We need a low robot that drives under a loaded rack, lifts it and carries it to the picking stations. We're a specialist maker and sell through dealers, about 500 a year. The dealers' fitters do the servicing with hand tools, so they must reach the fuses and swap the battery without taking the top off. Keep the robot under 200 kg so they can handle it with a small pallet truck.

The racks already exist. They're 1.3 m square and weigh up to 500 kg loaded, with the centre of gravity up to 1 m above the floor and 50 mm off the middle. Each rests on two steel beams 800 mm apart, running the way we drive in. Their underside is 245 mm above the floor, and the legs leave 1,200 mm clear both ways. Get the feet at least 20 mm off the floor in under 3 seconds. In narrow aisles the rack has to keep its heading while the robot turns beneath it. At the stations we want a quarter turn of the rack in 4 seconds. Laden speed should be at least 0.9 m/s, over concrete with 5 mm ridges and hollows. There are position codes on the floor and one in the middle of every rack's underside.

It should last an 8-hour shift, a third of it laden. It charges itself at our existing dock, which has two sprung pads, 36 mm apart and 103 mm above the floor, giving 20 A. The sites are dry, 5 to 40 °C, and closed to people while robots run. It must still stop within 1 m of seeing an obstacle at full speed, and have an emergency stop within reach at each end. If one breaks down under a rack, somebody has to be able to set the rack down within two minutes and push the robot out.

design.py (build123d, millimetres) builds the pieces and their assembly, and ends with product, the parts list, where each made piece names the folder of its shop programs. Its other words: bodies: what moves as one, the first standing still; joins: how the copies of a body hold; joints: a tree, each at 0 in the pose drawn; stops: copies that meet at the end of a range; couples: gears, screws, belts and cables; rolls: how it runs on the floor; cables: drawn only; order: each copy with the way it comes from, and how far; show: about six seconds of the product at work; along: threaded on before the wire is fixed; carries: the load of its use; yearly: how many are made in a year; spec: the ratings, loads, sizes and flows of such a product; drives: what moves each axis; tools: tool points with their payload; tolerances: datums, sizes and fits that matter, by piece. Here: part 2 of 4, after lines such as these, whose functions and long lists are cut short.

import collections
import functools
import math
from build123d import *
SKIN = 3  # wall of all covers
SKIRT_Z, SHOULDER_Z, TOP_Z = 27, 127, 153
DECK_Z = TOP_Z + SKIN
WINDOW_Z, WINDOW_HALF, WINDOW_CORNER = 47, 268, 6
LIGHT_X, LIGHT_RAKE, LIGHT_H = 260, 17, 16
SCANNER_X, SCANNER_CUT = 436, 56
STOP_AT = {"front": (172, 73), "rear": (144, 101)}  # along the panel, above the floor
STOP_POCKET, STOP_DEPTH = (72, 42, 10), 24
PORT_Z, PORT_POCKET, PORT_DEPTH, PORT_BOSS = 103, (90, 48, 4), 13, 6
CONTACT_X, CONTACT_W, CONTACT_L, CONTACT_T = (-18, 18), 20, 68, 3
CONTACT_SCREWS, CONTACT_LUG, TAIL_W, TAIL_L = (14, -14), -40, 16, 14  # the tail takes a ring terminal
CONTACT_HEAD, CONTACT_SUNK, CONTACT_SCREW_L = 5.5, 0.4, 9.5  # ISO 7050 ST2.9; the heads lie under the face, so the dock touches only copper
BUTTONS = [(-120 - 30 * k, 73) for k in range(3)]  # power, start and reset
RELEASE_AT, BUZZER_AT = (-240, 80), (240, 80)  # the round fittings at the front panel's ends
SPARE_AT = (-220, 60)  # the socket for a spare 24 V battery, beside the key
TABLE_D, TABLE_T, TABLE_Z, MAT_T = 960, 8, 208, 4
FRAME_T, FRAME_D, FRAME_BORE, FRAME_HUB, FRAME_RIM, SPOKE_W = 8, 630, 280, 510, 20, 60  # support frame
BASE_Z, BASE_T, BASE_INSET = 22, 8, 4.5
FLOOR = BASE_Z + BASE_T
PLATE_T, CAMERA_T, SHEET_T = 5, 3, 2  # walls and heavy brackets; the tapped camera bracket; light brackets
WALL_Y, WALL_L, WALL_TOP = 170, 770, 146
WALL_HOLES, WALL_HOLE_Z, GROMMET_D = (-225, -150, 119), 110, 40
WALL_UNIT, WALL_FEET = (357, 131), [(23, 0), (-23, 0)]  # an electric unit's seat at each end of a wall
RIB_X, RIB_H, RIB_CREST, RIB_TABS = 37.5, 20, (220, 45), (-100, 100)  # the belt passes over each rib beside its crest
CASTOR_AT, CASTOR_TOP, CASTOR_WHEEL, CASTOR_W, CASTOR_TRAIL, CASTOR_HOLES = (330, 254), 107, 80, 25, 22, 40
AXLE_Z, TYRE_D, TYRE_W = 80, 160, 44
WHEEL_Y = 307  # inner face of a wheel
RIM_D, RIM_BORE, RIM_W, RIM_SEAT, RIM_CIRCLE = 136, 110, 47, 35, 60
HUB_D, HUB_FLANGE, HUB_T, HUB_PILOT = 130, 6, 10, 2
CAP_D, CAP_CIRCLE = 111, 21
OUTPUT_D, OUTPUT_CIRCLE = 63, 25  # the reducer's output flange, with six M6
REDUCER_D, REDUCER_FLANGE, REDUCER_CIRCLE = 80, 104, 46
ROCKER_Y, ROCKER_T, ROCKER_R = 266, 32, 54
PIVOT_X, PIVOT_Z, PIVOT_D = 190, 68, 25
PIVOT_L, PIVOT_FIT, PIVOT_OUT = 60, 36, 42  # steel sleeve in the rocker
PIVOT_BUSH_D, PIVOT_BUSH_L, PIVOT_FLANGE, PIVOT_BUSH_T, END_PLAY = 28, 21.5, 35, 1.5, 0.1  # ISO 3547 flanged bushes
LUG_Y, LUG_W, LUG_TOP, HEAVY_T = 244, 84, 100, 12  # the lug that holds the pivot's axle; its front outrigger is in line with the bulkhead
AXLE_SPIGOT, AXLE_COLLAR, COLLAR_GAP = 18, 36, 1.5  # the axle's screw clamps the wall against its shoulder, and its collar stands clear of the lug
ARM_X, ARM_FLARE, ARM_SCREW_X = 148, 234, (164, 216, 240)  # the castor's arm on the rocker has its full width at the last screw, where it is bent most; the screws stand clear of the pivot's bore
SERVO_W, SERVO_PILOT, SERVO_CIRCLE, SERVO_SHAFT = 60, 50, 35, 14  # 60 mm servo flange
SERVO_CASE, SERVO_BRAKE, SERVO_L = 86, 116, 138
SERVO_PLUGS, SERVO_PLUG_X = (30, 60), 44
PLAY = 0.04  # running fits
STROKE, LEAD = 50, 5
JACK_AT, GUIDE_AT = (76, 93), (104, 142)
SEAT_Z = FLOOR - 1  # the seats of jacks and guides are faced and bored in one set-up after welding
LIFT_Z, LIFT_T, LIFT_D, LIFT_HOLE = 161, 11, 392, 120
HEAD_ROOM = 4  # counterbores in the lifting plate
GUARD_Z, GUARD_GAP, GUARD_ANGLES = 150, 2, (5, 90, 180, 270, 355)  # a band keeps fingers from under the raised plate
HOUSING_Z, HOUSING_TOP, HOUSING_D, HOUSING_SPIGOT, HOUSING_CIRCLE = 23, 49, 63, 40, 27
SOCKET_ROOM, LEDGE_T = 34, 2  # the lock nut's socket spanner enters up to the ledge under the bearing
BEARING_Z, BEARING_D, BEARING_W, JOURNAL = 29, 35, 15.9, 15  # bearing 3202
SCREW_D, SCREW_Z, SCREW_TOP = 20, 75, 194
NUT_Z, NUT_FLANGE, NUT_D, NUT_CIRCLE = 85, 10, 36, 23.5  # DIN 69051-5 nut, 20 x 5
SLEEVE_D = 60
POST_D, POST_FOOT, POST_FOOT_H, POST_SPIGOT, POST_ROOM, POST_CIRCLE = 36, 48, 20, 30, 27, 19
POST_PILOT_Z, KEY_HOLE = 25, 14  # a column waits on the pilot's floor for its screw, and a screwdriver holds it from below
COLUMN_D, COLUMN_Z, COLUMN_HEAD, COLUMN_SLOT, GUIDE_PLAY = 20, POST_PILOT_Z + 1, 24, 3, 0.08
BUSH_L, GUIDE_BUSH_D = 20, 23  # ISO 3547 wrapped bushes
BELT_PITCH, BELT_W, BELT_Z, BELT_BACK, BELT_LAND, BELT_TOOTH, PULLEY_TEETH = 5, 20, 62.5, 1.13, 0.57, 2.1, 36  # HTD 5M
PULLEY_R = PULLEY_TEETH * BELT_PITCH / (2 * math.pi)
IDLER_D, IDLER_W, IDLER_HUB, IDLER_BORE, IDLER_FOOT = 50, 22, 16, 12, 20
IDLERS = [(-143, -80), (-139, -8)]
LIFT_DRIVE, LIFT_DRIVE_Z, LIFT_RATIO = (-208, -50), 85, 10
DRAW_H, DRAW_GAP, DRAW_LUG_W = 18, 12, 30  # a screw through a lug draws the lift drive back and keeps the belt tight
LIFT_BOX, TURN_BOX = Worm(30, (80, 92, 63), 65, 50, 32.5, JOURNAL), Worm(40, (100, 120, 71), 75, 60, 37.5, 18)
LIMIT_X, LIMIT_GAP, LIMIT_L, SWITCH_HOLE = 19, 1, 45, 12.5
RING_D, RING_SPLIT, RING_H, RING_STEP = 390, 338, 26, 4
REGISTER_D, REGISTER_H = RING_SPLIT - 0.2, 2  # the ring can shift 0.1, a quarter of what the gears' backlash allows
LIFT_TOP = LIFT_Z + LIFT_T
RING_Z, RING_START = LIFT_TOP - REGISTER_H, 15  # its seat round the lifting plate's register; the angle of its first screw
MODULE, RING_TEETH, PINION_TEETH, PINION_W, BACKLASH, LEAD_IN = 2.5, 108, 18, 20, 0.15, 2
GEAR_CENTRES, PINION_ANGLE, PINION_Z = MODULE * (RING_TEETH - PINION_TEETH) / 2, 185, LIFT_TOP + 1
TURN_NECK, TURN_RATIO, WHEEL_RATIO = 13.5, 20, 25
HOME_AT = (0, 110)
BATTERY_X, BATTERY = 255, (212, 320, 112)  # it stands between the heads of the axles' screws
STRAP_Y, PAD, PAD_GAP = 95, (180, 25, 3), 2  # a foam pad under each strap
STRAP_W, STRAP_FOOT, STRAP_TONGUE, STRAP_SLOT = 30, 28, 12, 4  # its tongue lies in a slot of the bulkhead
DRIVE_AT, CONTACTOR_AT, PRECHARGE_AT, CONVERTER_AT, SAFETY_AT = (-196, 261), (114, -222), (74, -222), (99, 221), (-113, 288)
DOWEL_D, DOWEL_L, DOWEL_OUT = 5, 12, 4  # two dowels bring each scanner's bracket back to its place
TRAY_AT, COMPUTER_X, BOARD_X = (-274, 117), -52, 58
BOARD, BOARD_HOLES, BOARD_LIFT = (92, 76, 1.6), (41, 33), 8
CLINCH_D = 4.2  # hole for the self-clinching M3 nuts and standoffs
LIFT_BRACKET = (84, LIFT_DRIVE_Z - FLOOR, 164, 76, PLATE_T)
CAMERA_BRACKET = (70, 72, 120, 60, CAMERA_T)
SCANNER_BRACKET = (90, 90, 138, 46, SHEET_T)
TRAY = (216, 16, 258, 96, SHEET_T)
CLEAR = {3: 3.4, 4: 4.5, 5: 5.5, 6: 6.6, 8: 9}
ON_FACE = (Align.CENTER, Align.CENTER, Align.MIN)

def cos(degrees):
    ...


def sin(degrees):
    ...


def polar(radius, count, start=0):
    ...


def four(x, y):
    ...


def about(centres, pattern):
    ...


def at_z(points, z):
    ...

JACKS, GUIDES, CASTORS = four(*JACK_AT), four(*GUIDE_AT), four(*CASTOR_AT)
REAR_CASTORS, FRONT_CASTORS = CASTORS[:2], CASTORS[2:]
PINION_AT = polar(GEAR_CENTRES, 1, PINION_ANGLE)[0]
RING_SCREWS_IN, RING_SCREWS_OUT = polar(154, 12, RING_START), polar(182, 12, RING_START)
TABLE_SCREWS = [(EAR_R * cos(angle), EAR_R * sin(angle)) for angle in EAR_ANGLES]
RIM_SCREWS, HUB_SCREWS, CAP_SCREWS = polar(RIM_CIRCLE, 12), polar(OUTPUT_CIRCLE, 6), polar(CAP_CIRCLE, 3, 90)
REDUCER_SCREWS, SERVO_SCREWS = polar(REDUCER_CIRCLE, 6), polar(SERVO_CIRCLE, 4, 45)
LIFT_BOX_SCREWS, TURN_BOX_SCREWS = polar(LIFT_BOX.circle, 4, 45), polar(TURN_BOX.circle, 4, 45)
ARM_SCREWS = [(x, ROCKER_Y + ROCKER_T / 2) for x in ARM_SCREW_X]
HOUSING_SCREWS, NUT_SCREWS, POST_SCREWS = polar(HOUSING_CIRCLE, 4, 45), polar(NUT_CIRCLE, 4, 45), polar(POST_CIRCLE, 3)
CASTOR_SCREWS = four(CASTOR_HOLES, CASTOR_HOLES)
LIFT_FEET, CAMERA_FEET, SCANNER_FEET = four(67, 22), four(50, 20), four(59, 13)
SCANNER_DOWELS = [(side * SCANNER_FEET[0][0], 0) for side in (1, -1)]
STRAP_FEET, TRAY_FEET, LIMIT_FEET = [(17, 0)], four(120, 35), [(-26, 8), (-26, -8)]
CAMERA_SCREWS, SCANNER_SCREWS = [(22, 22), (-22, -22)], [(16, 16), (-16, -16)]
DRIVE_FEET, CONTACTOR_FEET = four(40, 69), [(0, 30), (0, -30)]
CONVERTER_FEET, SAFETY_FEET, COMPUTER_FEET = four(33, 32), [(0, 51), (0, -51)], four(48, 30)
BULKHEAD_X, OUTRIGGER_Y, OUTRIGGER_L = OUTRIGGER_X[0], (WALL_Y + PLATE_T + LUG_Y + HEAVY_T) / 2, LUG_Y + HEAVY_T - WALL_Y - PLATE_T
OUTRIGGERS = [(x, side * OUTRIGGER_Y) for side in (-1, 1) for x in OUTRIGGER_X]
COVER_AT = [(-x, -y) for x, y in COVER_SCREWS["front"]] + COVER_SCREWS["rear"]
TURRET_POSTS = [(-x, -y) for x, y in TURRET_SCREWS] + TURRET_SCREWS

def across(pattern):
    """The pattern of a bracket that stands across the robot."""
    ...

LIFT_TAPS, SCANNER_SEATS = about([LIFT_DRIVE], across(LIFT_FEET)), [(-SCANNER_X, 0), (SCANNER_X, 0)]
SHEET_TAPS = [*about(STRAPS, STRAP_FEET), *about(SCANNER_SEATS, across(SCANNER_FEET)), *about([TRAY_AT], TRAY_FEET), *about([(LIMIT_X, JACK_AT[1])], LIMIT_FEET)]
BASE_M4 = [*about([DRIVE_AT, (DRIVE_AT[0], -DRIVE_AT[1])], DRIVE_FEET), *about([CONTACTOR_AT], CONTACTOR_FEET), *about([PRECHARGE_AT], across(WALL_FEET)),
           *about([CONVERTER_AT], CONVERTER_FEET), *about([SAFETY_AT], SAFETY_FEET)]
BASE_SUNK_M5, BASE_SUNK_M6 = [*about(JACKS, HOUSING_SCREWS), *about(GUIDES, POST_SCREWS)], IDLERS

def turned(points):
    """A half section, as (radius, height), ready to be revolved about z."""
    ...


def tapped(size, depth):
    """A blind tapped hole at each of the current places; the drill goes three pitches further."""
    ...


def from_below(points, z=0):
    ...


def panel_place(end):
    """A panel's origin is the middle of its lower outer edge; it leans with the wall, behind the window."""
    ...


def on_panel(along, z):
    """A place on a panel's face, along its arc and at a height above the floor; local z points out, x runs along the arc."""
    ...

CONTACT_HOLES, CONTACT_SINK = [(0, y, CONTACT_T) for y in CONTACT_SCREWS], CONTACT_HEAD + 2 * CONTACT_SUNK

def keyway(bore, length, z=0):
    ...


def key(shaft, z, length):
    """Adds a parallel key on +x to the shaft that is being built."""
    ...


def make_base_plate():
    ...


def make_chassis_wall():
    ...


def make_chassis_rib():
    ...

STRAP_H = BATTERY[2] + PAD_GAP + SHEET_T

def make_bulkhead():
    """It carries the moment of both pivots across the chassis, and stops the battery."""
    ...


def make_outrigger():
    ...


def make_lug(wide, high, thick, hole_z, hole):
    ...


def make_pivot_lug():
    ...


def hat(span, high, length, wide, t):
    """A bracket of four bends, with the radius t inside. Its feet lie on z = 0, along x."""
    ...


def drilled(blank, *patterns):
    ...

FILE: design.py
# Along the pivot, from the rocker's inner face: the axle's inner end, its shoulder on the wall, its collar, and its journal.
AXLE_FOOT, AXLE_SHOULDER, COLLAR_Z = WALL_Y + 0.5 - ROCKER_Y, WALL_Y + PLATE_T - ROCKER_Y, LUG_Y + HEAVY_T + COLLAR_GAP - ROCKER_Y
JOURNAL_Z, AXLE_END = -PIVOT_BUSH_T - END_PLAY, PIVOT_L + PIVOT_BUSH_T + END_PLAY


def make_pivot_axle():
    spigot, r, collar, step = (AXLE_SPIGOT - PLAY) / 2, (PIVOT_D - PLAY) / 2, AXLE_COLLAR / 2, AXLE_SHOULDER
    with BuildPart() as axle:
        revolve(turned([(0, AXLE_FOOT), (spigot - 1, AXLE_FOOT), (spigot, AXLE_FOOT + 1), (spigot, step), (r - 1, step), (r, step + 1), (r, COLLAR_Z), (collar, COLLAR_Z),
                        (collar, JOURNAL_Z), (r, JOURNAL_Z), (r, AXLE_END - 1), (r - 1, AXLE_END), (0, AXLE_END)]), Axis.Z)
        with Locations((0, 0, AXLE_END)):
            tapped(10, 21)
        with Locations(*from_below([(0, 0)], AXLE_FOOT)):
            tapped(8, 21)
    return axle.part


ARM_TAPS = about([CASTOR_AT], CASTOR_SCREWS)


def make_castor_arm():
    """As it lies on the right rocker; the left one is turned over."""
    (x, y), half, inner, outer = CASTOR_AT, CASTOR_HOLES + 10, ROCKER_Y, ROCKER_Y + ROCKER_T
    with BuildPart() as arm:
        with BuildSketch() as sketch:
            Polygon((ARM_X, inner), (ARM_FLARE, y - half), (x + half, y - half), (x + half, y + half), (ARM_FLARE, y + half), (ARM_X, outer), align=None)
            fillet(sketch.vertices(), 10)
        extrude(amount=HEAVY_T)
        for places, size in ((ARM_SCREWS, CLEAR[8]), (ARM_TAPS, 8)):
            with Locations(*places):
                Hole(size / 2)
    return arm.part


def make_wheel_rim():
    r, bore, seat = RIM_D / 2, RIM_BORE / 2, HUB_D / 2
    with BuildPart() as rim:
        revolve(turned([(bore, 0), (r, 0), (r, RIM_W - 0.5), (r - 0.5, RIM_W), (seat + 0.5, RIM_W), (seat, RIM_W - 0.5), (seat, RIM_SEAT), (bore, RIM_SEAT)]), Axis.Z)
        with Locations(*at_z(RIM_SCREWS, RIM_SEAT)):
            tapped(4, 8)
    return rim.part


def make_tyre():
    with BuildPart() as tyre:
        add(make_tube(RIM_D, TYRE_D, TYRE_W))
        fillet([e for e in tyre.edges().filter_by(GeomType.CIRCLE) if e.radius > RIM_D / 2 + 1], 5)
    return tyre.part


def make_wheel_hub():
    """z = 0 is the face that seats on the reducer's flange and in the rim."""
    r, face, pilot = (HUB_D - PLAY) / 2, CAP_D / 2 - 0.5, OUTPUT_D / 2
    with BuildPart() as hub:
        revolve(turned([(12, 0), (pilot, 0), (pilot, 0.5 - HUB_PILOT), (pilot + 0.5, -HUB_PILOT), (pilot + 6, -HUB_PILOT), (pilot + 6, 0), (r - 0.5, 0), (r, 0.5),
                        (r, HUB_FLANGE), (face, HUB_FLANGE), (face, HUB_T), (12, HUB_T)]), Axis.Z)
        with Locations(*at_z(HUB_SCREWS, HUB_T)):
            CounterBoreHole(CLEAR[6] / 2, 5.5, 4)
        for places, size in ((RIM_SCREWS, CLEAR[4]), (CAP_SCREWS, 4)):
            with Locations(*places):
                Hole(size / 2)
    return hub.part


def make_hub_cap():
    with BuildPart() as cap:
        with BuildSketch():
            Circle(CAP_D / 2)
            with Locations(*CAP_SCREWS):
                Circle(CLEAR[4] / 2, mode=Mode.SUBTRACT)
        extrude(amount=SHEET_T)
    return cap.part


# ---------------------------------------------------------------- lift
PLATE_SCREWS = [*about(JACKS, NUT_SCREWS), *about([PINION_AT], TURN_BOX_SCREWS)]
COLUMN_SEAT = LIFT_Z + 4.5  # under the heads of the columns' screws
GUARD_SCREWS = [Rot(0, 0, angle) * Location((LIFT_D / 2, 0, (RING_Z - LIFT_Z) / 2), (0, 90, 0)) for angle in GUARD_ANGLES]


def lifting_outline():
    with BuildSketch() as sketch:
        Circle(LIFT_D / 2)
        for places, across_hole in (([(0, 0)], LIFT_HOLE), (JACKS, SCREW_D + 6), ([PINION_AT], TURN_BOX.pilot), ([HOME_AT], SWITCH_HOLE)):
            with Locations(*places):
                Circle(across_hole / 2, mode=Mode.SUBTRACT)
    return sketch.sketch


def make_lifting_plate():
    """Both faces are ground. The register centres the slewing ring, and is cut in one set-up with the reducer's pilot."""
    register, seat = REGISTER_D / 2, RING_Z - LIFT_Z
    with BuildPart() as plate:
        extrude(lifting_outline(), amount=LIFT_T)
        revolve(turned([(register, seat), (LIFT_D, seat), (LIFT_D, LIFT_T), (register - 0.5, LIFT_T), (register, LIFT_T - 0.5)]), Axis.Z, mode=Mode.SUBTRACT)
        with Locations(*RING_SCREWS_OUT):
            Hole(4)
        with Locations(*at_z(PLATE_SCREWS, LIFT_T)):
            CounterBoreHole(CLEAR[6] / 2, 5.5, HEAD_ROOM)
        with Locations(*at_z(GUIDES, LIFT_T)):
            CounterBoreHole(CLEAR[8] / 2, 7.5, LIFT_TOP - COLUMN_SEAT)
        with Locations(*GUARD_SCREWS):
            tapped(4, 8)
    return plate.part


def make_finger_guard():
    """z = 0 is the lifting plate's underside."""
    with BuildPart() as guard:
        with BuildSketch(Plane.XZ.rotated((0, 0, math.degrees(GUARD_GAP / LIFT_D)))):
            with Locations((LIFT_D / 2, GUARD_Z - LIFT_Z)):
                Rectangle(SHEET_T, RING_Z - GUARD_Z, align=Align.MIN)
        revolve(axis=Axis.Z, revolution_arc=360 - 2 * math.degrees(GUARD_GAP / LIFT_D))
        with Locations(*GUARD_SCREWS):
            Cylinder(CLEAR[4] / 2, 4 * SHEET_T, mode=Mode.SUBTRACT)
    return guard.part


CLIP_Z, CLIP_D, CLIP_W = BEARING_Z + BEARING_W, 37, 1.6  # DIN 472 groove for 35 mm


def make_jack_housing():
    r, spigot, bore, room = HOUSING_D / 2, (HOUSING_SPIGOT - PLAY) / 2, BEARING_D / 2, SOCKET_ROOM / 2
    foot, seat, clip, top = [z - SEAT_Z for z in (HOUSING_Z, BEARING_Z, CLIP_Z, HOUSING_TOP)]
    with BuildPart() as housing:
        revolve(turned([(room, foot), (spigot - 1, foot), (spigot, foot + 1), (spigot, 0), (r, 0), (r, top - 0.5), (r - 0.5, top), (bore + 0.5, top), (bore, top - 0.5),
                        (bore, clip + CLIP_W), (CLIP_D / 2, clip + CLIP_W), (CLIP_D / 2, clip), (bore, clip), (bore, seat), (bore - 2.5, seat), (bore - 2.5, seat - LEDGE_T), (room, seat - LEDGE_T)]), Axis.Z)
        with Locations(*from_below(HOUSING_SCREWS)):
            tapped(5, 11)
    return housing.part


SLEEVE_L = LIFT_Z - NUT_Z - NUT_FLANGE


def make_nut_sleeve():
    with BuildPart() as sleeve:
        add(make_tube(NUT_D + 0.5, SLEEVE_D, SLEEVE_L))
        chamfer(sleeve.edges().filter_by(GeomType.CIRCLE), 0.5)
        with Locations(*at_z(NUT_SCREWS, SLEEVE_L), *from_below(NUT_SCREWS)):
            tapped(6, 17)
    return sleeve.part


POST_L, POST_STOP, POST_END = LIFT_Z - SEAT_Z, COLUMN_Z + COLUMN_HEAD + STROKE - SEAT_Z, POST_PILOT_Z + 0.5 - SEAT_Z


def make_guide_post():
    """Slim above its foot, so that the belt has room beside the pulleys."""
    r, foot, spigot, bore, room = POST_D / 2, POST_FOOT / 2, (POST_SPIGOT - PLAY) / 2, GUIDE_BUSH_D / 2, POST_ROOM / 2
    with BuildPart() as post:
        revolve(turned([(room, POST_END), (spigot - 0.5, POST_END), (spigot, POST_END + 0.5), (spigot, 0), (foot - 0.5, 0), (foot, 0.5), (foot, POST_FOOT_H - 2), (r, POST_FOOT_H + 1),
                        (r, POST_L - 0.5), (r - 0.5, POST_L), (bore + 0.5, POST_L), (bore, POST_L - 0.5), (bore, POST_STOP), (room, POST_STOP)]), Axis.Z)
        with Locations(*from_below(POST_SCREWS)):
            tapped(5, 11)
    return post.part


COLUMN_L = LIFT_Z - COLUMN_Z


def make_guide_column():
    r, head = (COLUMN_D - GUIDE_PLAY) / 2, POST_ROOM / 2 - 0.5
    with BuildPart() as column:
        revolve(turned([(0, 0), (head - 0.5, 0), (head, 0.5), (head, COLUMN_HEAD), (r, COLUMN_HEAD), (r, COLUMN_L - 1), (r - 1, COLUMN_L), (0, COLUMN_L)]), Axis.Z)
        Box(POST_ROOM, COLUMN_SLOT, COLUMN_SLOT, align=ON_FACE, mode=Mode.SUBTRACT)
        with Locations((0, 0, COLUMN_L)):
            tapped(8, 18)
    return column.part


IDLER_SEAT = BELT_Z - IDLER_HUB / 2 - FLOOR
IDLER_GROOVE, IDLER_CLIP, IDLER_L = 11.5, 1.1, IDLER_SEAT + IDLER_HUB + 3  # DIN 471 groove for 12 mm


def make_idler_post():
    r, foot, clip = (IDLER_BORE - 0.01) / 2, IDLER_FOOT / 2, IDLER_SEAT + IDLER_HUB
    with BuildPart() as post:
        revolve(turned([(0, 0), (foot - 0.5, 0), (foot, 0.5), (foot, IDLER_SEAT), (r, IDLER_SEAT), (r, clip), (IDLER_GROOVE / 2, clip), (IDLER_GROOVE / 2, clip + IDLER_CLIP),
                        (r, clip + IDLER_CLIP), (r, IDLER_L - 0.5), (r - 0.5, IDLER_L), (0, IDLER_L)]), Axis.Z)
        with Locations(*from_below([(0, 0)])):
            tapped(6, 14)
    return post.part


BELT_SLOT = 8  # the lift drive slides this far to tighten the belt


def make_lift_bracket():
    with BuildPart() as bracket:
        add(drilled(hat(*LIFT_BRACKET), (LIFT_BOX_SCREWS, CLEAR[6]), ([(0, 0)], LIFT_BOX.pilot + 0.4)))
        with BuildSketch():
            with Locations(*LIFT_FEET):
                SlotCenterToCenter(BELT_SLOT, CLEAR[6], rotation=90)
        extrude(amount=PLATE_T, mode=Mode.SUBTRACT)
    return bracket.part


DRAW_BAR_X = LIFT_DRIVE[0] - LIFT_BRACKET[3] / 2 - BASE_T
DRAW_LUG_X = DRAW_BAR_X - DRAW_GAP - BASE_T


def make_draw_bar():
    """Welded across the legs of the lift bracket, in the belt's plane."""
    return make_lug(LIFT_BRACKET[0] + PLATE_T, DRAW_H, BASE_T, DRAW_H / 2, 6)


def make_draw_lug():
    return make_lug(DRAW_LUG_W, BELT_Z + 12 - FLOOR, BASE_T, BELT_Z - FLOOR, 7)


LIMIT_Z = [NUT_Z + NUT_FLANGE / 2 + lift - FLOOR for lift in (0, STROKE)]  # each switch sees a ball nut's steel flange
LIMIT_BRACKET = (36, LIMIT_Z[1] + 13, 30)  # foot, height, width


def make_limit_bracket():
    foot, high, wide = LIMIT_BRACKET
    t = SHEET_T
    with BuildPart() as bracket:
        with BuildSketch(Plane.XZ) as section:
            Polygon((-foot, 0), (0, 0), (0, high), (-t, high), (-t, t), (-foot, t), align=None)
            fillet(section.vertices().sort_by_distance((0, 0, 0))[0], 2 * t)
            fillet(section.vertices().sort_by_distance((-t, t, 0))[0], t)
        extrude(amount=wide / 2, both=True)
        with Locations(*LIMIT_FEET):
            Hole(CLEAR[5] / 2)
        with Locations(*[Location((0, 0, z), (0, 90, 0)) for z in LIMIT_Z]):
            Hole(SWITCH_HOLE / 2, 2 * t)
    return bracket.part


# ---------------------------------------------------------------- brackets of the electrics
CAMERA_TAPS = four(*CAMERA_SCREWS[0])
BOARD_POSTS, COMPUTER_TAPS = about([(BOARD_X, 0)], four(*BOARD_HOLES)), about([(COMPUTER_X, 0)], COMPUTER_FEET)


def make_camera_bracket():
    return drilled(hat(*CAMERA_BRACKET), (CAMERA_FEET, CLEAR[5]), (CAMERA_TAPS, 3))


def dowel_holes():
    """A hole and a slot."""
    return [Circle(DOWEL_D / 2 + 0.05, mode=Mode.PRIVATE), SlotCenterToCenter(2, DOWEL_D + 0.1, mode=Mode.PRIVATE)]


def make_scanner_bracket():
    with BuildPart() as bracket:
        add(drilled(hat(*SCANNER_BRACKET), (SCANNER_FEET, CLEAR[5]), (SCANNER_SCREWS, CLEAR[3])))
        with BuildSketch():
            add([Pos(at) * hole for at, hole in zip(SCANNER_DOWELS, dowel_holes())])
        extrude(amount=SHEET_T, mode=Mode.SUBTRACT)
    return bracket.part


STRAP_L = BATTERY[0] + STRAP_TONGUE


def make_battery_strap():
    """x = 0 is the inside of its leg, behind the battery."""
    t = SHEET_T
    with BuildPart() as strap:
        with BuildSketch(Plane.XZ) as section:
            corners = [(0, 0), (STRAP_FOOT, 0), (STRAP_FOOT, t), (t, t), (t, STRAP_H), (-STRAP_L, STRAP_H), (-STRAP_L, STRAP_H - t), (0, STRAP_H - t)]
            Polygon(*corners, align=None)
            for k, radius in ((0, 2 * t), (3, t), (4, 2 * t), (7, t)):
                fillet(section.vertices().sort_by_distance((*corners[k], 0))[0], radius)
        extrude(amount=STRAP_W / 2, both=True)
        with Locations(*STRAP_FEET):
            Hole(CLEAR[5] / 2)
    return strap.part


def make_electronics_tray():
    return drilled(hat(*TRAY), (TRAY_FEET, CLEAR[5]), (BOARD_POSTS + COMPUTER_TAPS, CLINCH_D))


# Sockets on the board: place, and number of pins.
BOARD_SOCKETS = {"supply": (38, 19, 2), "safety": (39, 2, 4), "rear lights": (39, -14, 2), "lower limit": (26, -31, 3), "upper limit": (12, -31, 3), "home": (-2, -31, 3),
                 "cover": (-24, 31, 8), "left drive": (-4, 31, 4), "right drive": (9, 31, 3), "computer": (-39, 0, 4)}


def make_io_board():
    with BuildPart() as board:
        with BuildSketch():
            Rectangle(*BOARD[:2])
            with Locations(*four(*BOARD_HOLES)):
                Circle(1.6, mode=Mode.SUBTRACT)
        extrude(amount=BOARD[2])
    return board.part


# ---------------------------------------------------------------- bought: motors and gearing
def make_tube(bore, outside, length):
    with BuildPart() as tube:
        Cylinder(outside / 2, length, align=ON_FACE)
        Hole(bore / 2)
    return tube.part


def servo_body(start, end, room):
    """A length of the motor behind its flange, with flutes for the screws."""
    with BuildPart() as body:
        with BuildSketch(Plane.XY.offset(-end)):
            Rectangle(SERVO_W, SERVO_W)
            with Locations(*four(SERVO_W / 2, SERVO_W / 2)):
                RectangleRounded(21, 21, 5, mode=Mode.SUBTRACT)
            if room:
                Circle(room / 2, mode=Mode.SUBTRACT)
        extrude(amount=end - start)
    return body.part


def make_servo_stator():
    with BuildPart() as case:
        with BuildSketch():
            RectangleRounded(SERVO_W, SERVO_W, 5)
            with Locations(*SERVO_SCREWS):
                Circle(CLEAR[5] / 2, mode=Mode.SUBTRACT)
        extrude(amount=-8)
        Cylinder(SERVO_PILOT / 2 - 0.01, 3, align=ON_FACE)
        add(servo_body(8, SERVO_CASE, 0))
        with Locations((0, 0, -78)):
            Cylinder(17.5, 62, align=ON_FACE, mode=Mode.SUBTRACT)
        Hole((SERVO_SHAFT + PLAY) / 2)
        for z, size in zip(SERVO_PLUGS, (17, 14)):  # plugs for power with brake, and for the encoder
            with Locations(Location((SERVO_W / 2, 0, -z), (0, 90, 0))):
                Cylinder(size / 2, SERVO_PLUG_X - SERVO_W / 2, align=ON_FACE)
    return case.part


def make_servo_brake():
    return servo_body(SERVO_CASE, SERVO_BRAKE, SERVO_SHAFT + 0.6)


def make_servo_encoder():
    with BuildPart() as encoder:
        add(servo_body(SERVO_BRAKE, SERVO_L, 0))
        with Locations((0, 0, -SERVO_BRAKE)):
            Hole(SERVO_SHAFT / 2 + 0.5, 12)
    return encoder.part


def make_servo_rotor():
    r = SERVO_SHAFT / 2
    with BuildPart() as rotor:
        revolve(turned([(0, -126), (r, -126), (r, -77), (17, -77), (17, -17), (r, -17), (r, 29), (r - 1, 30), (0, 30)]), Axis.Z)
        key(SERVO_SHAFT, 8, 20)
    return rotor.part


def input_shaft(stub, length):
    """A reducer's sun or worm, with the clamp hub that takes the motor's shaft; z = 0 is the motor's flange."""
    with BuildPart() as shaft:
        revolve(turned([(SERVO_SHAFT / 2, 5), (12, 5), (12, 34), (stub / 2, 34), (stub / 2, length), (0, length), (0, 30), (SERVO_SHAFT / 2, 30)]), Axis.Z)
        keyway(SERVO_SHAFT, 25, 5)
    return shaft.part


OUTPUT_Z = WHEEL_Y + RIM_SEAT - ROCKER_Y


def make_wheel_reducer_housing():
    r, flange, room = (REDUCER_D - PLAY) / 2, REDUCER_FLANGE / 2, OUTPUT_D / 2 + PLAY / 2
    with BuildPart() as housing:
        revolve(turned([(SERVO_PILOT / 2, 0), (r - 1, 0), (r, 1), (r, ROCKER_T), (flange, ROCKER_T), (flange, ROCKER_T + 6), (r, ROCKER_T + 6), (r, OUTPUT_Z - 6),
                        (room, OUTPUT_Z - 6), (room, 40), (6.3, 40), (6.3, 34), (12 + PLAY / 2, 34), (12 + PLAY / 2, 4), (SERVO_PILOT / 2, 4)]), Axis.Z)
        with Locations(*REDUCER_SCREWS):
            Hole(CLEAR[5] / 2)
        with Locations(*SERVO_SCREWS):
            Hole(2.5, 12)
    return housing.part


def make_wheel_reducer_input():
    return input_shaft(12, 54)


def make_wheel_reducer_output():
    r = OUTPUT_D / 2 - 0.01
    with BuildPart() as output:
        revolve(turned([(6.3, 40), (r, 40), (r, OUTPUT_Z - 0.5), (r - 0.5, OUTPUT_Z), (0, OUTPUT_Z), (0, 55), (6.3, 55)]), Axis.Z)
        with Locations(*at_z(HUB_SCREWS, OUTPUT_Z)):
            Hole(3, 14)
    return output.part


def worm_motor(box, neck):
    """Where the motor sits on a worm reducer, whose mounting face is z = 0 and whose output points up."""
    return Location(Plane((-box.face, box.centres, -neck - box.body[2] / 2), x_dir=(0, 1, 0), z_dir=(1, 0, 0)))


def make_worm_housing(box, neck):
    length, wide, high = box.body
    with BuildPart() as housing:
        with BuildSketch(Plane.XY.offset(-neck)):
            with Locations((0, (wide - length) / 2)):
                RectangleRounded(length, wide, 10)
        extrude(amount=-high)
        with BuildSketch(Plane(worm_motor(box, neck))):
            RectangleRounded(SERVO_W, SERVO_W, 5)
        extrude(amount=box.face - length / 2)
        if neck:
            with Locations((0, 0, -neck)):
                Cylinder(box.circle + 6.5, neck, align=ON_FACE)
        Cylinder((box.pilot - PLAY) / 2, 2, align=ON_FACE)
        with PolarLocations(box.circle, 4, 45):
            Hole(3, 16)
        Hole(box.shaft / 2 + 2.5 + PLAY / 2, neck + high - 6)
        with Locations((0, 0, -neck - high / 2)):
            Cylinder(box.centres - 7.5, 19, mode=Mode.SUBTRACT)
        with Locations(worm_motor(box, neck)):
            Hole(SERVO_PILOT / 2, 4)
            Hole(12 + PLAY / 2, 34)
            Hole(7.8, box.face + 31)
            with Locations(*SERVO_SCREWS):
                Hole(2.5, 12)
    return housing.part


def make_worm(box):
    return input_shaft(15, box.face + 30)


def make_worm_output(box, neck, shoulder, hub):
    """Worm wheel and output shaft; the shaft ends 0.5 short of the hub that is screwed against its shoulder."""
    low, mid, end = 6 - neck - box.body[2], -neck - box.body[2] / 2, shoulder + hub - 0.5
    r, seal, wheel = box.shaft / 2 - 0.01, box.shaft / 2 + 2.5, box.centres - 8
    with BuildPart() as output:
        revolve(turned([(0, low), (seal, low), (seal, mid - 9), (wheel, mid - 9), (wheel, mid + 9), (seal, mid + 9), (seal, shoulder), (r, shoulder), (r, end - 0.5), (r - 0.5, end), (0, end)]), Axis.Z)
        key(box.shaft, shoulder + 2, 16)
        with Locations((0, 0, end)):
            Hole(3, 15)
    return output.part


PULLEY_L = SCREW_Z - CLIP_Z


def make_pulley():
    """z = 0 is its upper face; a groove and the keyway lie on +x."""
    outside = PULLEY_R - BELT_LAND
    with BuildPart() as pulley:
        with BuildSketch(Plane.XY.offset(-1.5)):
            Circle(outside)
            with PolarLocations(outside, PULLEY_TEETH):
                Polygon((1, 2.2), (-2.3, 1.1), (-2.3, -1.1), (1, -2.2), align=None, mode=Mode.SUBTRACT)
        extrude(amount=-BELT_W - 2)
        with Locations((0, 0, -1.5), (0, 0, -BELT_W - 5)):
            Cylinder(PULLEY_R + 2.4, 1.5, align=ON_FACE)
        with Locations((0, 0, -PULLEY_L)):
            Cylinder(10.5, PULLEY_L - BELT_W - 5, align=ON_FACE)
        Hole(JOURNAL / 2)
        keyway(JOURNAL, PULLEY_L, -PULLEY_L)
    return pulley.part


# The belt runs clockwise round these; a negative radius is an idler on its back.
IDLER_R = -IDLER_D / 2 - BELT_BACK
BELT_WHEELS = [(JACKS[0], PULLEY_R), (JACKS[1], PULLEY_R), (JACKS[2], PULLEY_R), (IDLERS[0], IDLER_R), (LIFT_DRIVE, PULLEY_R), (IDLERS[1], IDLER_R), (JACKS[3], PULLEY_R)]


@functools.cache
def belt_runs():
    """For each wheel: centre, radius, the angle where the belt arrives, its wrap, the straight run after it, and the length of belt before it."""
    leave, runs, before = [], [], 0
    for ((ax, ay), ra), ((bx, by), rb) in zip(BELT_WHEELS, BELT_WHEELS[1:] + BELT_WHEELS[:1]):
        gap = math.hypot(bx - ax, by - ay)
        leave.append((math.degrees(math.atan2(by - ay, bx - ax) + math.acos((ra - rb) / gap)), math.sqrt(gap ** 2 - (ra - rb) ** 2)))
    for k, (centre, r) in enumerate(BELT_WHEELS):
        wrap = (leave[k - 1][0] - leave[k][0]) * math.copysign(1, r) % 360
        runs.append((centre, r, leave[k - 1][0], wrap, leave[k][1], before))
        before += abs(r) * math.radians(wrap) + leave[k][1]
    return runs, before


def belt_point(s, out):
    runs, length = belt_runs()
    (x, y), r, start, wrap, _, before = [run for run in runs if run[5] <= s % length][-1]
    on_wheel = min(s % length - before, abs(r) * math.radians(wrap))
    angle, past = start - math.degrees(on_wheel / r), s % length - before - on_wheel
    return x + (r + out) * cos(angle) + past * sin(angle), y + (r + out) * sin(angle) - past * cos(angle)


BELT_TEETH = round(belt_runs()[1] / BELT_PITCH)


def pulley_angle(centre):
    """The turn that brings a pulley's grooves into the belt's teeth."""
    runs, length = belt_runs()
    _, r, start, wrap, _, before = next(run for run in runs if run[0] == centre)
    step = length / BELT_TEETH
    return start - math.degrees((round((before + r * math.radians(wrap) / 2) / step) * step - before) / r)


def make_belt():
    runs, length = belt_runs()
    tooth = [(-1.6, -BELT_LAND), (-0.8, -BELT_LAND - BELT_TOOTH), (0.8, -BELT_LAND - BELT_TOOTH), (1.6, -BELT_LAND)]
    with BuildPart() as belt:
        with BuildSketch():
            with BuildLine():
                for _, r, _, wrap, straight, before in runs:
                    arc = abs(r) * math.radians(wrap)
                    ThreePointArc(*[belt_point(before + f * arc, BELT_BACK) for f in (0, 0.5, 1)])
                    Line(belt_point(before + arc, BELT_BACK), belt_point(before + arc + straight, BELT_BACK))
            make_face()
            Polygon(*[belt_point(k * length / BELT_TEETH + s, out) for k in range(BELT_TEETH) for s, out in tooth][::-1], align=None, mode=Mode.SUBTRACT)
        extrude(amount=BELT_W / 2, both=True)
    return belt.part


LOCK_NUT_H = 5
SCREW_END = BEARING_Z - LOCK_NUT_H - 1.5 - SCREW_Z


def make_ball_screw():
    """z = 0 is the shoulder that bears on the pulley."""
    r, j, top = SCREW_D / 2, JOURNAL / 2, SCREW_TOP - SCREW_Z
    with BuildPart() as screw:
        revolve(turned([(0, SCREW_END), (j - 0.6, SCREW_END), (j, SCREW_END + 0.6), (j, 0), (r, 0), (r, top - 1), (r - 1, top), (0, top)]), Axis.Z)
        key(JOURNAL, -22, 20)
    return screw.part


def make_ball_nut():
    with BuildPart() as nut:
        with BuildSketch():
            Circle(29)
            Rectangle(60, 44, mode=Mode.INTERSECT)
            with Locations(*NUT_SCREWS):
                Circle(CLEAR[6] / 2, mode=Mode.SUBTRACT)
        extrude(amount=NUT_FLANGE)
        Cylinder(NUT_D / 2, 51, align=ON_FACE)
        Hole((SCREW_D + PLAY) / 2)
    return nut.part


def make_lock_nut():
    with BuildPart() as nut:
        revolve(turned([(JOURNAL / 2, 0), (12.5, 0), (12.5, LOCK_NUT_H - 1.2), (10.5, LOCK_NUT_H), (JOURNAL / 2, LOCK_NUT_H)]), Axis.Z)
        with PolarLocations(12.5, 4):
            Box(4, 4, 3 * LOCK_NUT_H, mode=Mode.SUBTRACT)
    return nut.part


def make_circlip(bore, outside, thick):
    with BuildPart() as clip:
        add(make_tube(bore, outside, thick))
        Box(outside, 0.15 * bore, 3 * thick, align=(Align.MIN, Align.CENTER, Align.CENTER), mode=Mode.SUBTRACT)
    return clip.part


# ---------------------------------------------------------------- bought: castors
RACE_Z = CASTOR_TOP - 12

def make_castor_plate():
    with BuildPart() as plate:
        with BuildSketch(Plane.XY.offset(CASTOR_TOP)):
            RectangleRounded(2 * CASTOR_HOLES + 20, 2 * CASTOR_HOLES + 20, 10)
            with Locations(*CASTOR_SCREWS):
                Circle(CLEAR[8] / 2, mode=Mode.SUBTRACT)
        extrude(amount=-5)
        revolve(turned([(0, RACE_Z - 10), (10, RACE_Z - 10), (10, RACE_Z), (38, RACE_Z), (38, CASTOR_TOP - 5), (0, CASTOR_TOP - 5)]), Axis.Z)
    return plate.part


def make_castor_fork():
    axle = CASTOR_WHEEL / 2
    with BuildPart() as fork:
        with BuildSketch(Plane.XZ):
            Polygon((-28, RACE_Z - 11), (CASTOR_TRAIL - 12, axle - 14), (CASTOR_TRAIL + 14, axle - 14), (38, RACE_Z - 11), align=None)
            with Locations((CASTOR_TRAIL, axle)):
                Circle(7 + PLAY / 2, mode=Mode.SUBTRACT)
        extrude(amount=6.9, both=True)
        revolve(turned([(0, RACE_Z - 12), (40, RACE_Z - 12), (40, RACE_Z), (10 + PLAY / 2, RACE_Z), (10 + PLAY / 2, RACE_Z - 10.5), (0, RACE_Z - 10.5)]), Axis.Z)
    return fork.part


def make_castor_wheels():
    with BuildPart() as wheels:
        with Locations((0, 0, 7), (0, 0, -7 - CASTOR_W)):
            Cylinder(CASTOR_WHEEL / 2, CASTOR_W, align=ON_FACE)
        fillet(wheels.edges().filter_by(GeomType.CIRCLE), 3)
        Cylinder(7, 2 * CASTOR_W + 16)
    return wheels.part


# ---------------------------------------------------------------- bought: electrics
FOOT_T = 3
DRIVE_PLUGS = [(x, y) for x in (30, -30) for y in (-48, -16, 16, 48)]
DRIVE_H, PLUG_H = 36, 10


def footed_case(size, feet, hole, plugs, radius=3):
    """An electric unit: a case on a foot plate, with keyed plugs on its top."""
    wide, deep = [max(s, 2 * max(abs(foot[k]) for foot in feet) + 2.5 * hole) for k, s in enumerate(size[:2])]
    with BuildPart() as unit:
        with BuildSketch():
            RectangleRounded(wide, deep, 3)
            with Locations(*feet):
                Circle(hole / 2, mode=Mode.SUBTRACT)
        extrude(amount=FOOT_T)
        with BuildSketch():
            RectangleRounded(*size[:2], radius)
        extrude(amount=size[2])
        for at in at_z(plugs, size[2]):
            with Locations(at):
                Box(13, 12, PLUG_H, align=ON_FACE)
    return unit.part


def make_servo_drive():
    with BuildPart() as drive:
        add(footed_case((100, 126, DRIVE_H), DRIVE_FEET, CLEAR[4], DRIVE_PLUGS))
        with Locations((0, 0, DRIVE_H)):
            with GridLocations(6, 0, 6, 1):
                Box(2, 116, 8, align=ON_FACE)
    return drive.part


CONTACTOR_W, CONTACTOR_H, CONVERTER_H, SAFETY_H, COMPUTER_H = 46, 52, 30, 58, 34
CONTACTOR_PLUGS, CONVERTER_PLUGS = four(10, 9), [(-15, 28), (15, 28)]
SAFETY_PLUGS = [(x, y) for x in (14, -14) for y in (-34, -17, 0, 17, 34)][:-1]
COMPUTER_PLUGS = [(x, y) for y in (-32, -12, 8) for x in (30, 10, -10, -30)][:-2]


def make_contactor():
    return footed_case((CONTACTOR_W, CONTACTOR_W, CONTACTOR_H), CONTACTOR_FEET, CLEAR[4], CONTACTOR_PLUGS, 18)


def make_converter():
    return footed_case((56, 82, CONVERTER_H), CONVERTER_FEET, CLEAR[4], CONVERTER_PLUGS)


def make_safety_controller():
    return footed_case((56, 90, SAFETY_H), SAFETY_FEET, CLEAR[4], SAFETY_PLUGS)


WALL_CASE, SOCKET_H, HOOD_H = (34, 24), 14, 13


def make_precharge_module():
    return footed_case((*WALL_CASE, SOCKET_H + HOOD_H), WALL_FEET, CLEAR[4], [])


def make_fuse_block():
    """On the wall, its lid faces the deck; the blade fuses pull out upward."""
    with BuildPart() as block:
        add(footed_case((*WALL_CASE, SOCKET_H + HOOD_H), WALL_FEET, CLEAR[4], []))
        with BuildSketch(Plane.XZ.offset(-WALL_CASE[1] / 2)):
            with Locations((0, SOCKET_H + 1)):
                RectangleRounded(26, 20, 2)
        extrude(amount=-3)
    return block.part


def make_cover_socket():
    with BuildPart() as socket:
        add(footed_case((*WALL_CASE, SOCKET_H), WALL_FEET, CLEAR[4], []))
        with Locations((0, 0, SOCKET_H)):
            Box(26, 16, 12, mode=Mode.SUBTRACT)
    return socket.part


def make_cover_plug():
    with BuildPart() as plug:
        with BuildSketch(Plane.XY.offset(SOCKET_H)):
            RectangleRounded(*WALL_CASE, 3)
        extrude(amount=HOOD_H)
        with Locations((0, 0, SOCKET_H)):
            Box(25.8, 15.8, 11)
    return plug.part


def make_computer():
    return footed_case((86, 88, COMPUTER_H), COMPUTER_FEET, CLEAR[3], COMPUTER_PLUGS)


# Keyed sockets on the battery's rear face: place to the side, height above the floor, and diameter.
BATTERY_SOCKETS = {"power": (-132, 112, 26), "charge minus": (-62, 120, 12), "charge plus": (62, 120, 12), "data": (130, 130, 12), "auxiliary": (150, 130, 12)}


def make_battery():
    with BuildPart() as battery:
        Box(*BATTERY, align=ON_FACE)
        fillet(battery.edges(), 4)
        for y, z, size in BATTERY_SOCKETS.values():
            with Locations(Location((BATTERY[0] / 2, y, z - FLOOR), (0, 90, 0))):
                Cylinder(size / 2, 5, align=ON_FACE)
        with Locations((0, 0, BATTERY[2])):
            with GridLocations(150, 0, 2, 1):
                Box(30, 100, 24, mode=Mode.SUBTRACT)  # grips
    return battery.part


def make_battery_pad():
    with BuildPart() as pad:
        Box(*PAD, align=(Align.CENTER, Align.CENTER, Align.MAX))
    return pad.part


CAMERA_H = 34


def make_camera():
    with BuildPart() as camera:
        with BuildSketch():
            RectangleRounded(52, 52, 4)
            with Locations(*CAMERA_TAPS):
                Circle(CLEAR[3] / 2, mode=Mode.SUBTRACT)
        extrude(amount=4)
        revolve(turned([(0, 4), (24, 4), (24, CAMERA_H), (14, CAMERA_H), (14, 46), (11, 46), (11, 43), (0, 44)]), Axis.Z)
        with Locations(Location((-22, 0, 16), (0, -90, 0))):
            Cylinder(6, 8, align=ON_FACE)
    return camera.part


def make_scanner():
    with BuildPart() as scanner:
        with BuildSketch():
            RectangleRounded(46, 46, 5)
        extrude(amount=33)
        revolve(turned([(0, 33), (20, 33), (20, 50), (17.5, 52), (19.5, 72), (20, 72), (20, 76), (18, 78), (0, 78)]), Axis.Z)
        with Locations(*SCANNER_SCREWS):
            Hole(1.5, 7)
    return scanner.part


def make_inductive_switch():
    """M12 x 1 barrel; z = 0 is the sensing face."""
    with BuildPart() as switch:
        Cylinder(6, LIMIT_L, align=ON_FACE)
        chamfer(switch.edges().filter_by(GeomType.CIRCLE), 0.6)
    return switch.part


def make_nut(bore, flats, high):
    with BuildPart() as nut:
        with BuildSketch():
            RegularPolygon(flats / 2, 6, major_radius=False)
            Circle(bore / 2, mode=Mode.SUBTRACT)
        extrude(amount=high)
    return nut.part


STOP_L, STOP_TRAVEL, BUTTON_L = 47, 4, 30


def make_stop_body():
    with BuildPart() as body:
        revolve(turned([(0, -14), (11, -14), (11, 0), (14.5, 0), (14.5, 8), (9, 8), (9, 2), (0, 2)]), Axis.Z)
    return body.part


def make_stop_head():
    with BuildPart() as head:
        revolve(turned([(0, 2 + STOP_TRAVEL), (9 - PLAY, 2 + STOP_TRAVEL), (9 - PLAY, 14), (15, 14), (15, 30), (0, 30)]), Axis.Z)
        fillet(head.edges().group_by(Axis.Z)[-1], 6)
    return head.part


def make_stop_contacts():
    with BuildPart() as contacts:
        with Locations((0, 0, -STOP_L)):
            Box(22, 30, STOP_L - 14, align=ON_FACE)
    return contacts.part


def make_push_button():
    with BuildPart() as button:
        revolve(turned([(0, -BUTTON_L), (6.5, -BUTTON_L), (6.5, -16), (8, -16), (8, 0), (9, 0), (9, 1), (8.2, 1.8), (6, 1.8), (6, 1), (5.6, 1), (5.6, 1.8), (0, 1.8)]), Axis.Z)
    return button.part


def make_key_switch():
    """With its key drawn out."""
    with BuildPart() as switch:
        revolve(turned([(0, -BUTTON_L), (6.5, -BUTTON_L), (6.5, -16), (8, -16), (8, 0), (9, 0), (9, 2), (8, 3), (5.4, 3), (5.4, 2), (5, 2), (5, 3), (0, 3)]), Axis.Z)
        with Locations((0, 0, 3)):
            Box(1.6, 6.5, 24, mode=Mode.SUBTRACT)  # keyway
    return switch.part


def make_release_socket():
    """It takes the round plug of a spare battery."""
    with BuildPart() as socket:
        revolve(turned([(0, -BUTTON_L), (6.5, -BUTTON_L), (6.5, -16), (8, -16), (8, 0), (9, 0), (9, 2), (5, 2), (5, -10), (1.2, -10), (1.2, -1), (0, -1)]), Axis.Z)
    return socket.part


def make_buzzer():
    with BuildPart() as buzzer:
        revolve(turned([(0, -BUTTON_L), (6.5, -BUTTON_L), (6.5, -16), (8, -16), (8, 0), (9, 0), (9, 1), (8.2, 1.8), (0, 1.8)]), Axis.Z)
        with Locations(*at_z([(0, 0), *polar(4, 6)], 1.8)):
            Hole(0.75, 3)
    return buzzer.part


def make_antenna():
    with BuildPart() as antenna:
        revolve(turned([(0, -6), (2.5, -6), (2.5, 0), (14, 0), (14, 12), (12, 26), (8, 30), (0, 30)]), Axis.Z)
    return antenna.part


def make_grommet():
    r = GROMMET_D / 2
    with BuildPart() as grommet:
        revolve(turned([(r - 3, -2), (r + 3, -2), (r + 3, 0), (r, 0), (r, PLATE_T), (r + 3, PLATE_T), (r + 3, PLATE_T + 2), (r - 3, PLATE_T + 2)]), Axis.Z)
    return grommet.part


# ---------------------------------------------------------------- bought: fasteners
def make_standoff(size, flats, length, stud):
    with BuildPart() as standoff:
        with BuildSketch():
            RegularPolygon(flats / 2, 6, major_radius=False)
        extrude(amount=length)
        with Locations((0, 0, -stud)):
            Cylinder(size / 2, stud, align=ON_FACE)
        with Locations((0, 0, length)):
            Hole(size / 2, min(2.5 * size, length - 1))
    return standoff.part


def make_dowel():
    with BuildPart() as dowel:
        Cylinder(DOWEL_D / 2, DOWEL_L, align=ON_FACE)
        chamfer(dowel.edges().filter_by(GeomType.CIRCLE), 0.5)
    return dowel.part


def make_clinch_nut():
    with BuildPart() as nut:
        revolve(turned([(1.5, -0.9), (CLINCH_D / 2, -0.9), (CLINCH_D / 2, 0), (3.15, 0), (3.15, 1.5), (1.5, 1.5)]), Axis.Z)
    return nut.part


def make_insert_nut():
    """ISO 7040 M5."""
    with BuildPart() as nut:
        add(make_nut(5, 8, 4.7))
        revolve(turned([(2.5, 4.7), (3.75, 4.7), (3.2, 6.2), (2.5, 6.2)]), Axis.Z)
    return nut.part


LUG_T, LUG_NECK, LUG_END, LUG_BARREL = 1, 8.3, 21.8, 5.6  # crimp ring terminal M5, 4 to 6 mm2


def make_ring_terminal():
    with BuildPart() as terminal:
        with BuildSketch():
            Circle(4.75)
            Rectangle(LUG_NECK - 0.2, 4.8, align=(Align.MIN, Align.CENTER))
            Circle(2.65, mode=Mode.SUBTRACT)
        extrude(amount=LUG_T)
        with BuildSketch(Plane.YZ.offset(LUG_NECK - 0.8)):
            with Locations((0, LUG_BARREL / 2)):
                Circle(LUG_BARREL / 2)
                Circle(LUG_BARREL / 2 - LUG_T, mode=Mode.SUBTRACT)
        extrude(amount=6.2)
    return terminal.part


def make_terminal_sleeve():
    with BuildPart() as sleeve:
        with BuildSketch(Plane.YZ.offset(LUG_NECK)):
            with Locations((0, LUG_BARREL / 2)):
                Circle(3.35)
                Circle(LUG_BARREL / 2 + 0.03, mode=Mode.SUBTRACT)
        extrude(amount=LUG_END - LUG_NECK)
    return sleeve.part


@functools.cache
def make_screw(name):
    """A standard screw from its name, such as ISO4762 M5x16."""
    kind, sizes = name.split()
    d, length = map(float, sizes.lstrip("MST").split("x"))
    if kind == "ISO4762":
        r = {3: 2.75, 4: 3.5, 5: 4.25, 6: 5, 8: 6.5}[d]
        head, flats = [(d / 2, 0), (r, 0), (r, 0.9 * d), (r - 0.1 * d, d), (0, d)], {3: 2.5, 4: 3, 5: 4, 6: 5, 8: 6}[d]
    elif kind == "ISO10642":
        head, flats = [(d / 2, -0.62 * d), (1.12 * d, 0), (0, 0)], {5: 3, 6: 4, 8: 5}[d]
    elif kind == "ISO7050":
        head, flats = [(d / 2, (d - CONTACT_HEAD) / 2), (CONTACT_HEAD / 2, 0), (0, 0)], 1.8
    else:
        r = {3: 2.85, 4: 3.8, 5: 4.75, 6: 5.25, 8: 7, 10: 8.75}[d]
        head, flats = [(d / 2, 0), (r, 0), (r, 0.08 * d), (0.78 * r, 0.36 * d), (0.45 * r, 0.55 * d), (0, 0.55 * d)], 0.62 * d
    with BuildPart() as screw:
        tip = [(0.1 * d, -length), (d / 2, 0.8 * d - length)] if kind == "ISO7050" else [(0.4 * d, -length), (d / 2, 0.1 * d - length)]
        revolve(turned([(0, -length), *tip, *head]), Axis.Z)
        with BuildSketch(Plane.XY.offset(head[-1][1])):
            RegularPolygon(flats / 2, 6, major_radius=False)
        extrude(amount=-0.35 * d, mode=Mode.SUBTRACT)
    return screw.part


# ---------------------------------------------------------------- places
def down(points, z):
    return [Location((x, y, z)) for x, y in points]


def within(frames, places):
    return [frame * place for frame in frames for place in places]


HERE, TURNED, FLIPPED, ACROSS = Location(), Rot(0, 0, 180), Rot(180, 0, 0), Rot(0, 0, 90)
ENDS = SIDES = [TURNED, HERE]  # front, then rear; left (-y), then right
UNITS = within(SIDES, [Location(Plane((0, ROCKER_Y, AXLE_Z), x_dir=(-1, 0, 0), z_dir=(0, 1, 0)))])
HUBS = within(UNITS, [Pos(0, 0, OUTPUT_Z)])
RIMS = within(UNITS, [Pos(0, 0, WHEEL_Y - ROCKER_Y)])
ROCKERS = [Location((0, y, AXLE_Z), (90, 0, 0)) for y in (-ROCKER_Y, ROCKER_Y + ROCKER_T)]
PIVOTS = [Location((PIVOT_X, side * ROCKER_Y, PIVOT_Z), (-90 * side, 0, 0)) for side in (-1, 1)]
AXLE_FEET, AXLE_ENDS = within(PIVOTS, [Pos(0, 0, WALL_Y - ROCKER_Y) * FLIPPED]), within(PIVOTS, [Pos(0, 0, AXLE_END)])
LIFT_WORM, TURN_WORM = Pos(*LIFT_DRIVE, LIFT_DRIVE_Z) * FLIPPED, Pos(*PINION_AT, LIFT_Z)
SERVOS = [UNITS[0] * TURNED, UNITS[1], LIFT_WORM * worm_motor(LIFT_BOX, 0), TURN_WORM * worm_motor(TURN_BOX, TURN_NECK) * Rot(0, 0, -90)]
PULLEYS = [Pos(*centre, SCREW_Z) * Rot(0, 0, pulley_angle(centre)) for centre in (*JACKS, LIFT_DRIVE)]
IN_MESH = Rot(0, 0, (PINION_ANGLE - 180) * (1 - RING_TEETH / PINION_TEETH))
SHAFT_ENDS = [Pos(*LIFT_DRIVE, CLIP_Z) * FLIPPED, Pos(*PINION_AT, PINION_Z + PINION_W)]
DRAW_SEAT = Location((DRAW_LUG_X, LIFT_DRIVE[1], BELT_Z), (0, -90, 0))
STOPS = [panel_place(end) * on_panel(*at) for end, at in STOP_AT.items()]
STOP_SEATS = within(STOPS, [Pos(0, 0, -STOP_DEPTH)])
PUSH_BUTTONS = [panel_place("front") * on_panel(*at) for at in BUTTONS]
RELEASE, BUZZER, SPARE = [panel_place("front") * on_panel(*at) for at in (RELEASE_AT, BUZZER_AT, SPARE_AT)]
PORT = panel_place("rear") * on_panel(0, PORT_Z)
CONTACTS = [PORT * Pos(x, 0, -PORT_DEPTH) for x in CONTACT_X]
LUGS = [place * Pos(0, CONTACT_LUG) * FLIPPED * turn for place, turn in zip(CONTACTS, (TURNED, HERE))]
DECKS = [Pos(0, 0, TOP_Z), Pos(0, 0, DECK_Z) * FLIPPED]
LIGHTS = within(ENDS, [Pos(0, 0, WINDOW_Z + LIGHT_H / 2) * flip for flip in (HERE, FLIPPED)])
WALLS = [Location((0, y, FLOOR), (90, 0, 0)) for y in (-WALL_Y, WALL_Y + PLATE_T)]
SHELVES = [Pos(x, y, CASTOR_TOP) * (HERE if y > 0 else TURNED) for x, y in FRONT_CASTORS]
# On the walls' outer faces: the front and the rear cover's socket on the right, the fuse block on the left, beside the battery's plug.
WALL_UNITS = [Location((x * WALL_UNIT[0], side * (WALL_Y + PLATE_T), WALL_UNIT[1]), (-90 * side, 0, 0)) for x, side in ((-1, 1), (1, 1), (1, -1))]
CAMERA_Z, SCANNER_Z, TRAY_Z = FLOOR + CAMERA_BRACKET[1], FLOOR + SCANNER_BRACKET[1], FLOOR + TRAY[1]
CAMERAS = [Pos(0, 0, CAMERA_Z), Pos(0, 0, CAMERA_Z - CAMERA_T) * FLIPPED]
SCANNERS = within(ENDS, [Pos(SCANNER_X, 0, SCANNER_Z) * ACROSS])
DRIVES = [Pos(DRIVE_AT[0], -DRIVE_AT[1], FLOOR), Pos(*DRIVE_AT, FLOOR)]
LIMIT_TIP = JACK_AT[0] - SLEEVE_D / 2 - LIMIT_GAP
LIMITS = [Location((LIMIT_TIP, JACK_AT[1], FLOOR + z), (0, -90, 0)) for z in LIMIT_Z]
HOME_Z = TABLE_Z - FRAME_T - 2
WASHER_T, SHAFT_WASHER_T, AXLE_WASHER_T, ROCKER_WASHER_T, SWITCH_NUT_H = 1.6, 2, 2, 2.5, 4
SHORT_POST, TALL_POST = TOP_Z - SKIN - CASTOR_TOP - BASE_T, TOP_Z - SKIN - FLOOR


def upright(x, y, z=FLOOR):
    """The place of a plate that stands across the robot; its thickness runs on from x."""
    return Location(Plane((x, y, z), x_dir=(0, 1, 0), z_dir=(1, 0, 0)))


# Screws: the standard's name, and the place of each copy. Those that touch ABS or polycarbonate have a patch, since thread lock cracks both.
SCREWS = {
    "Castor screw, thread lock": ("ISO4762 M8x14", from_below(about(CASTORS, CASTOR_SCREWS), CASTOR_TOP - 5)),
    "Axle screw, thread lock": ("ISO7380 M8x20", within(AXLE_FEET, [Pos(0, 0, AXLE_WASHER_T)])),
    "Rocker screw, thread lock": ("ISO7380 M10x20", within(AXLE_ENDS, [Pos(0, 0, ROCKER_WASHER_T)])),
    "Arm screw, thread lock": ("ISO4762 M8x30", down([(x, side * y) for side in (-1, 1) for x, y in ARM_SCREWS], CASTOR_TOP + HEAVY_T)),
    "Draw screw, thread lock": ("ISO4762 M6x30", [DRAW_SEAT * Pos(0, 0, WASHER_T)]),
    "Lift bracket screw, thread lock": ("ISO4762 M6x14", down(LIFT_TAPS, FLOOR + PLATE_T + WASHER_T)),
    "Bracket screw, thread lock": ("ISO7380 M5x10", down(across(CAMERA_FEET), FLOOR + CAMERA_T) + down(SHEET_TAPS, FLOOR + SHEET_T)),
    "Unit screw, thread lock": ("ISO4762 M4x10", down(BASE_M4, FLOOR + FOOT_T)),
    "Wall screw, thread lock": ("ISO4762 M4x8", within(WALL_UNITS, down(WALL_FEET, FOOT_T))),
    "Housing screw, thread lock": ("ISO10642 M5x16", from_below(BASE_SUNK_M5, BASE_Z)),
    "Foot screw, thread lock": ("ISO10642 M6x16", from_below(BASE_SUNK_M6, BASE_Z)),
    "Reducer screw, thread lock": ("ISO4762 M5x16", within(UNITS, down(REDUCER_SCREWS, ROCKER_T + 6))),
    "Servo screw, thread lock": ("ISO4762 M5x16", within(SERVOS, from_below(SERVO_SCREWS, -8))),
    "Hub screw, thread lock": ("ISO7380 M6x16", within(HUBS, down(HUB_SCREWS, HUB_T - 4))),
    "Rim screw, thread lock": ("ISO4762 M4x12", within(HUBS, down(RIM_SCREWS, HUB_FLANGE))),
    "Cap screw, thread lock": ("ISO7380 M4x10", within(HUBS, down(CAP_SCREWS, HUB_T + SHEET_T))),
    "Ball nut screw, thread lock": ("ISO7380 M6x25", from_below(about(JACKS, NUT_SCREWS), NUT_Z)),
    "Sleeve screw, thread lock": ("ISO7380 M6x20", down(about(JACKS, NUT_SCREWS), LIFT_TOP - HEAD_ROOM)),
    "Column screw, thread lock": ("ISO7380 M8x20", down(GUIDES, COLUMN_SEAT)),
    "Guard screw, thread lock": ("ISO7380 M4x8", within([Pos(0, 0, LIFT_Z)], within(GUARD_SCREWS, [Pos(0, 0, SHEET_T)]))),
    "Lift reducer screw, thread lock": ("ISO7380 M6x16", within([LIFT_WORM], down(LIFT_BOX_SCREWS, PLATE_T))),
    "Turn reducer screw, thread lock": ("ISO7380 M6x20", within([TURN_WORM], down(TURN_BOX_SCREWS, LIFT_T - HEAD_ROOM))),
    "Shaft screw, thread lock": ("ISO7380 M6x16", within(SHAFT_ENDS, [Pos(0, 0, SHAFT_WASHER_T)])),
    "Ring screw, thread lock": ("ISO4762 M8x30", down(RING_SCREWS_OUT, RING_Z + RING_H - 8)),
    "Frame screw, thread lock": ("ISO10642 M8x20", down(RING_SCREWS_IN, TABLE_Z)),
    "Turntable screw, thread lock": ("ISO10642 M5x16", from_below(TABLE_SCREWS, TABLE_Z - FRAME_T)),
    "Cover screw, nylon patch": ("ISO7380 M5x12", down(COVER_AT, DECK_Z)),
    "Turret screw, nylon patch": ("ISO7380 M5x12", down(TURRET_POSTS, TOP_Z)),
    "Camera screw, thread lock": ("ISO4762 M3x8", within(CAMERAS, down(CAMERA_SCREWS, 4))),
    "Scanner screw, nylon patch": ("ISO4762 M3x6", within(SCANNERS, from_below(SCANNER_SCREWS, -SHEET_T))),
    "Computer screw, thread lock": ("ISO4762 M3x8", down(about([TRAY_AT], COMPUTER_TAPS), TRAY_Z + FOOT_T)),
    "Board screw, thread lock": ("ISO4762 M3x6", down(about([TRAY_AT], BOARD_POSTS), TRAY_Z + BOARD_LIFT + BOARD[2])),
    "Contact screw": (f"ISO7050 ST2.9x{CONTACT_SCREW_L}", within(CONTACTS, [Pos(x, y, z - CONTACT_SUNK) for x, y, z in CONTACT_HOLES])),
    "Terminal screw": ("ISO7380 M5x12", within(CONTACTS, [Pos(0, CONTACT_LUG, CONTACT_T)])),
}


def placed(piece, places):
    return [place * piece for place in places]


def screws(name):
    size, places = SCREWS[name]
    return placed(make_screw(size), places)


if __name__ == "__main__":
    assembly = Compound(children=[
        Pos(0, 0, BASE_Z) * make_base_plate(),  # Base plate-1
        *placed(make_chassis_wall(), WALLS),  # Chassis wall
        *placed(make_chassis_rib(), [upright(x - PLATE_T / 2, 0) for x in (-RIB_X, RIB_X)]),  # Chassis rib
        upright(BULKHEAD_X - PLATE_T / 2, 0) * make_bulkhead(),  # Bulkhead-1
        *placed(make_outrigger(), [upright(x - PLATE_T / 2, y) for x, y in OUTRIGGERS]),  # Outrigger
        *placed(make_pivot_lug(), [Location((PIVOT_X, y, FLOOR), (90, 0, 0)) for y in (-LUG_Y, LUG_Y + HEAVY_T)]),  # Pivot lug
